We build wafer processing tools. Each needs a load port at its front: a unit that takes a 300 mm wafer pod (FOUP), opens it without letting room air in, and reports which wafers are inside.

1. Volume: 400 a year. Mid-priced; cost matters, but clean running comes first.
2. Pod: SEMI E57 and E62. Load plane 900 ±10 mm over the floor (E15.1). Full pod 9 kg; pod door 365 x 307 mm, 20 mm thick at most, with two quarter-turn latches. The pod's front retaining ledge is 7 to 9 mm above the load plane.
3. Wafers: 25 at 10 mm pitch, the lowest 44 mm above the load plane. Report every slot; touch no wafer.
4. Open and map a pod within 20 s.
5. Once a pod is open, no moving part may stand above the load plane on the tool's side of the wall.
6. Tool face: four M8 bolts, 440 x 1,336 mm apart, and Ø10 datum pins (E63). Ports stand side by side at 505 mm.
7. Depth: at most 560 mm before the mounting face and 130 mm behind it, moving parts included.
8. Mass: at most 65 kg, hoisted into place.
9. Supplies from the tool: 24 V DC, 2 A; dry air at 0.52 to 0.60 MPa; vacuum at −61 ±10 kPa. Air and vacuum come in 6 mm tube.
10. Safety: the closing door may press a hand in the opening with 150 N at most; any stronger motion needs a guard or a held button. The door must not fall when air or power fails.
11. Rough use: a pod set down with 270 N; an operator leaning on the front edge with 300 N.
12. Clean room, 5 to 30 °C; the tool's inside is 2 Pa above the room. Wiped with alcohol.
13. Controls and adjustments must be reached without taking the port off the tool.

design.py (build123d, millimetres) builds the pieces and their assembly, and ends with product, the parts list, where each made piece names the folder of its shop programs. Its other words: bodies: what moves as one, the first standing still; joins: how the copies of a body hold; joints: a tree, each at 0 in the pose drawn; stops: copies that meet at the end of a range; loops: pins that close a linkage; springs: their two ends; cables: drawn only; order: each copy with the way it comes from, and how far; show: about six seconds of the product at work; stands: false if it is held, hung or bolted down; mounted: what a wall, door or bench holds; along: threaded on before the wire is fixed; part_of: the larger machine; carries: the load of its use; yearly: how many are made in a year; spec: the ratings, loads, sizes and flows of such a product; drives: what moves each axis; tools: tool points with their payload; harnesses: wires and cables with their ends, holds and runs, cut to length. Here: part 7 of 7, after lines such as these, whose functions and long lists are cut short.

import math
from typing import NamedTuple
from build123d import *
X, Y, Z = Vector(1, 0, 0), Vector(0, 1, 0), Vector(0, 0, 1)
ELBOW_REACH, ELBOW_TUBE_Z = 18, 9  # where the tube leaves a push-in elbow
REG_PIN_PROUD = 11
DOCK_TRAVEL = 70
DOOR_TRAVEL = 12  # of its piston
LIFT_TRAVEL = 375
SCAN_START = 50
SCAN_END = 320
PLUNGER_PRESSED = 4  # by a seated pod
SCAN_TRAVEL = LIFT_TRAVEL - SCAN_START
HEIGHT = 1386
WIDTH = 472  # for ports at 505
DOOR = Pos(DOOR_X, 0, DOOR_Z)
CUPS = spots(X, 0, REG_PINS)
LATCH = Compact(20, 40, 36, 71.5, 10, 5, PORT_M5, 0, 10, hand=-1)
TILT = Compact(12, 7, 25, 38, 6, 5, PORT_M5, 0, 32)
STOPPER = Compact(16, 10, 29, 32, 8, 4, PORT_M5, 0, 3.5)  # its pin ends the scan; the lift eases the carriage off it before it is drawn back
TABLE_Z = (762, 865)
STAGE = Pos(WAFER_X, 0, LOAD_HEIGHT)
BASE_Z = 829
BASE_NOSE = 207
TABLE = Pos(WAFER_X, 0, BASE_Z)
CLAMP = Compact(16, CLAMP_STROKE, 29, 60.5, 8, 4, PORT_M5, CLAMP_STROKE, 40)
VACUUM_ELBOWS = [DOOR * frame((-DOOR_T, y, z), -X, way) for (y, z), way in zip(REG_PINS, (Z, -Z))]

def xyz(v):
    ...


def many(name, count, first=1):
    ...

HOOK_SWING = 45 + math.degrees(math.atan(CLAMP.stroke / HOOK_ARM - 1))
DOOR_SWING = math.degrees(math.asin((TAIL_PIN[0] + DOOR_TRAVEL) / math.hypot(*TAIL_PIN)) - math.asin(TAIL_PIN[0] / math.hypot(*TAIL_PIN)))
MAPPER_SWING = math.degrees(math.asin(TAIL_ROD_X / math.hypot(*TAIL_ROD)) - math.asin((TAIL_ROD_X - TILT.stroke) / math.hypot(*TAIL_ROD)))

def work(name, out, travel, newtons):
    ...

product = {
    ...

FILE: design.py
    "show": [
        {"light": True, "seconds": 0.2},
        {"move": {**{f"seat {k}": PLUNGER_PRESSED for k in (1, 2, 3)}, "clamp": CLAMP.stroke}, "seconds": 0.5},
        {"move": {"dock": DOCK_TRAVEL}, "seconds": 0.9},
        {"move": {"latch": LATCH.stroke}, "seconds": 0.5},
        {"move": {"door": DOOR_TRAVEL}, "seconds": 0.9},
        {"move": {"lift": SCAN_START}, "seconds": 0.4},
        {"move": {"mapper": TILT.stroke, "stopper": STOPPER.stroke}, "seconds": 0.5},
        {"move": {"lift": SCAN_END, "scan": SCAN_END - SCAN_START}, "seconds": 1.8, "steady": True},
        {"move": {"mapper": 0, "stopper": 0}, "seconds": 0.5},
        {"move": {"lift": LIFT_TRAVEL, "scan": SCAN_TRAVEL}, "seconds": 0.5},
    ],
    "spec": {
        "size": [558, WIDTH, HEIGHT], "grams": 55000,
        "volts": 24, "watts": 48, "bar": 6, "wafer": 300, "range_c": [5, 30],
        "mates": [["Stage-1", "load port", xyz(STAGE), xyz(Z)], ["Port door-1", "port door", xyz(DOOR), xyz(X)],
                  *[[post, "SEMI E63 mounting face"] for post in many("Post", 2)], *[[union, "push-in 6"] for union in many("Bulkhead union", 3)]],
        # Estimates, N or N mm: a full pod pushed onto keys and cups; twice the lifted weight; the torque of both keys together; the carriage on the scan pad;
        # the hook on its ramp; the door pressed shut; the mapping frame tilted.
        "work": [work("dock", "dock", DOCK_TRAVEL, 50), work("lift", "lift", LIFT_TRAVEL, 255), work("latch", "key 1", 90, 2400), work("scan", "scan", SCAN_TRAVEL, 208),
                 work("clamp", "hook", HOOK_SWING, 900), work("door", "door swing", DOOR_SWING, 30000), work("mapper", "mapper swing", MAPPER_SWING, 2000)],
        # Estimates: an operator leans on the table's nose; a hoist sets a full pod down hard.
        "loads": [{"on": "Table deck-1", "newtons": 300, "way": xyz(-Z), "at": xyz(TABLE * Pos(BASE_NOSE, 0, TABLE_Z[1] - BASE_Z))},
                  {"on": "Stage-1", "newtons": 270, "way": xyz(-Z), "at": xyz(STAGE)}],
        "flows": [{"of": "air", "bar": 0.61, "in": xyz(DOOR * cup * Pos(0, 0, REG_PIN_PROUD - 1)), "out": xyz(elbow * Pos(ELBOW_REACH - 1, 0, ELBOW_TUBE_Z)), "bore": 2}
                  for cup, elbow in zip(CUPS, VACUUM_ELBOWS)],  # through each hollow pin; the 0.61 bar are below the room's pressure
    },
}
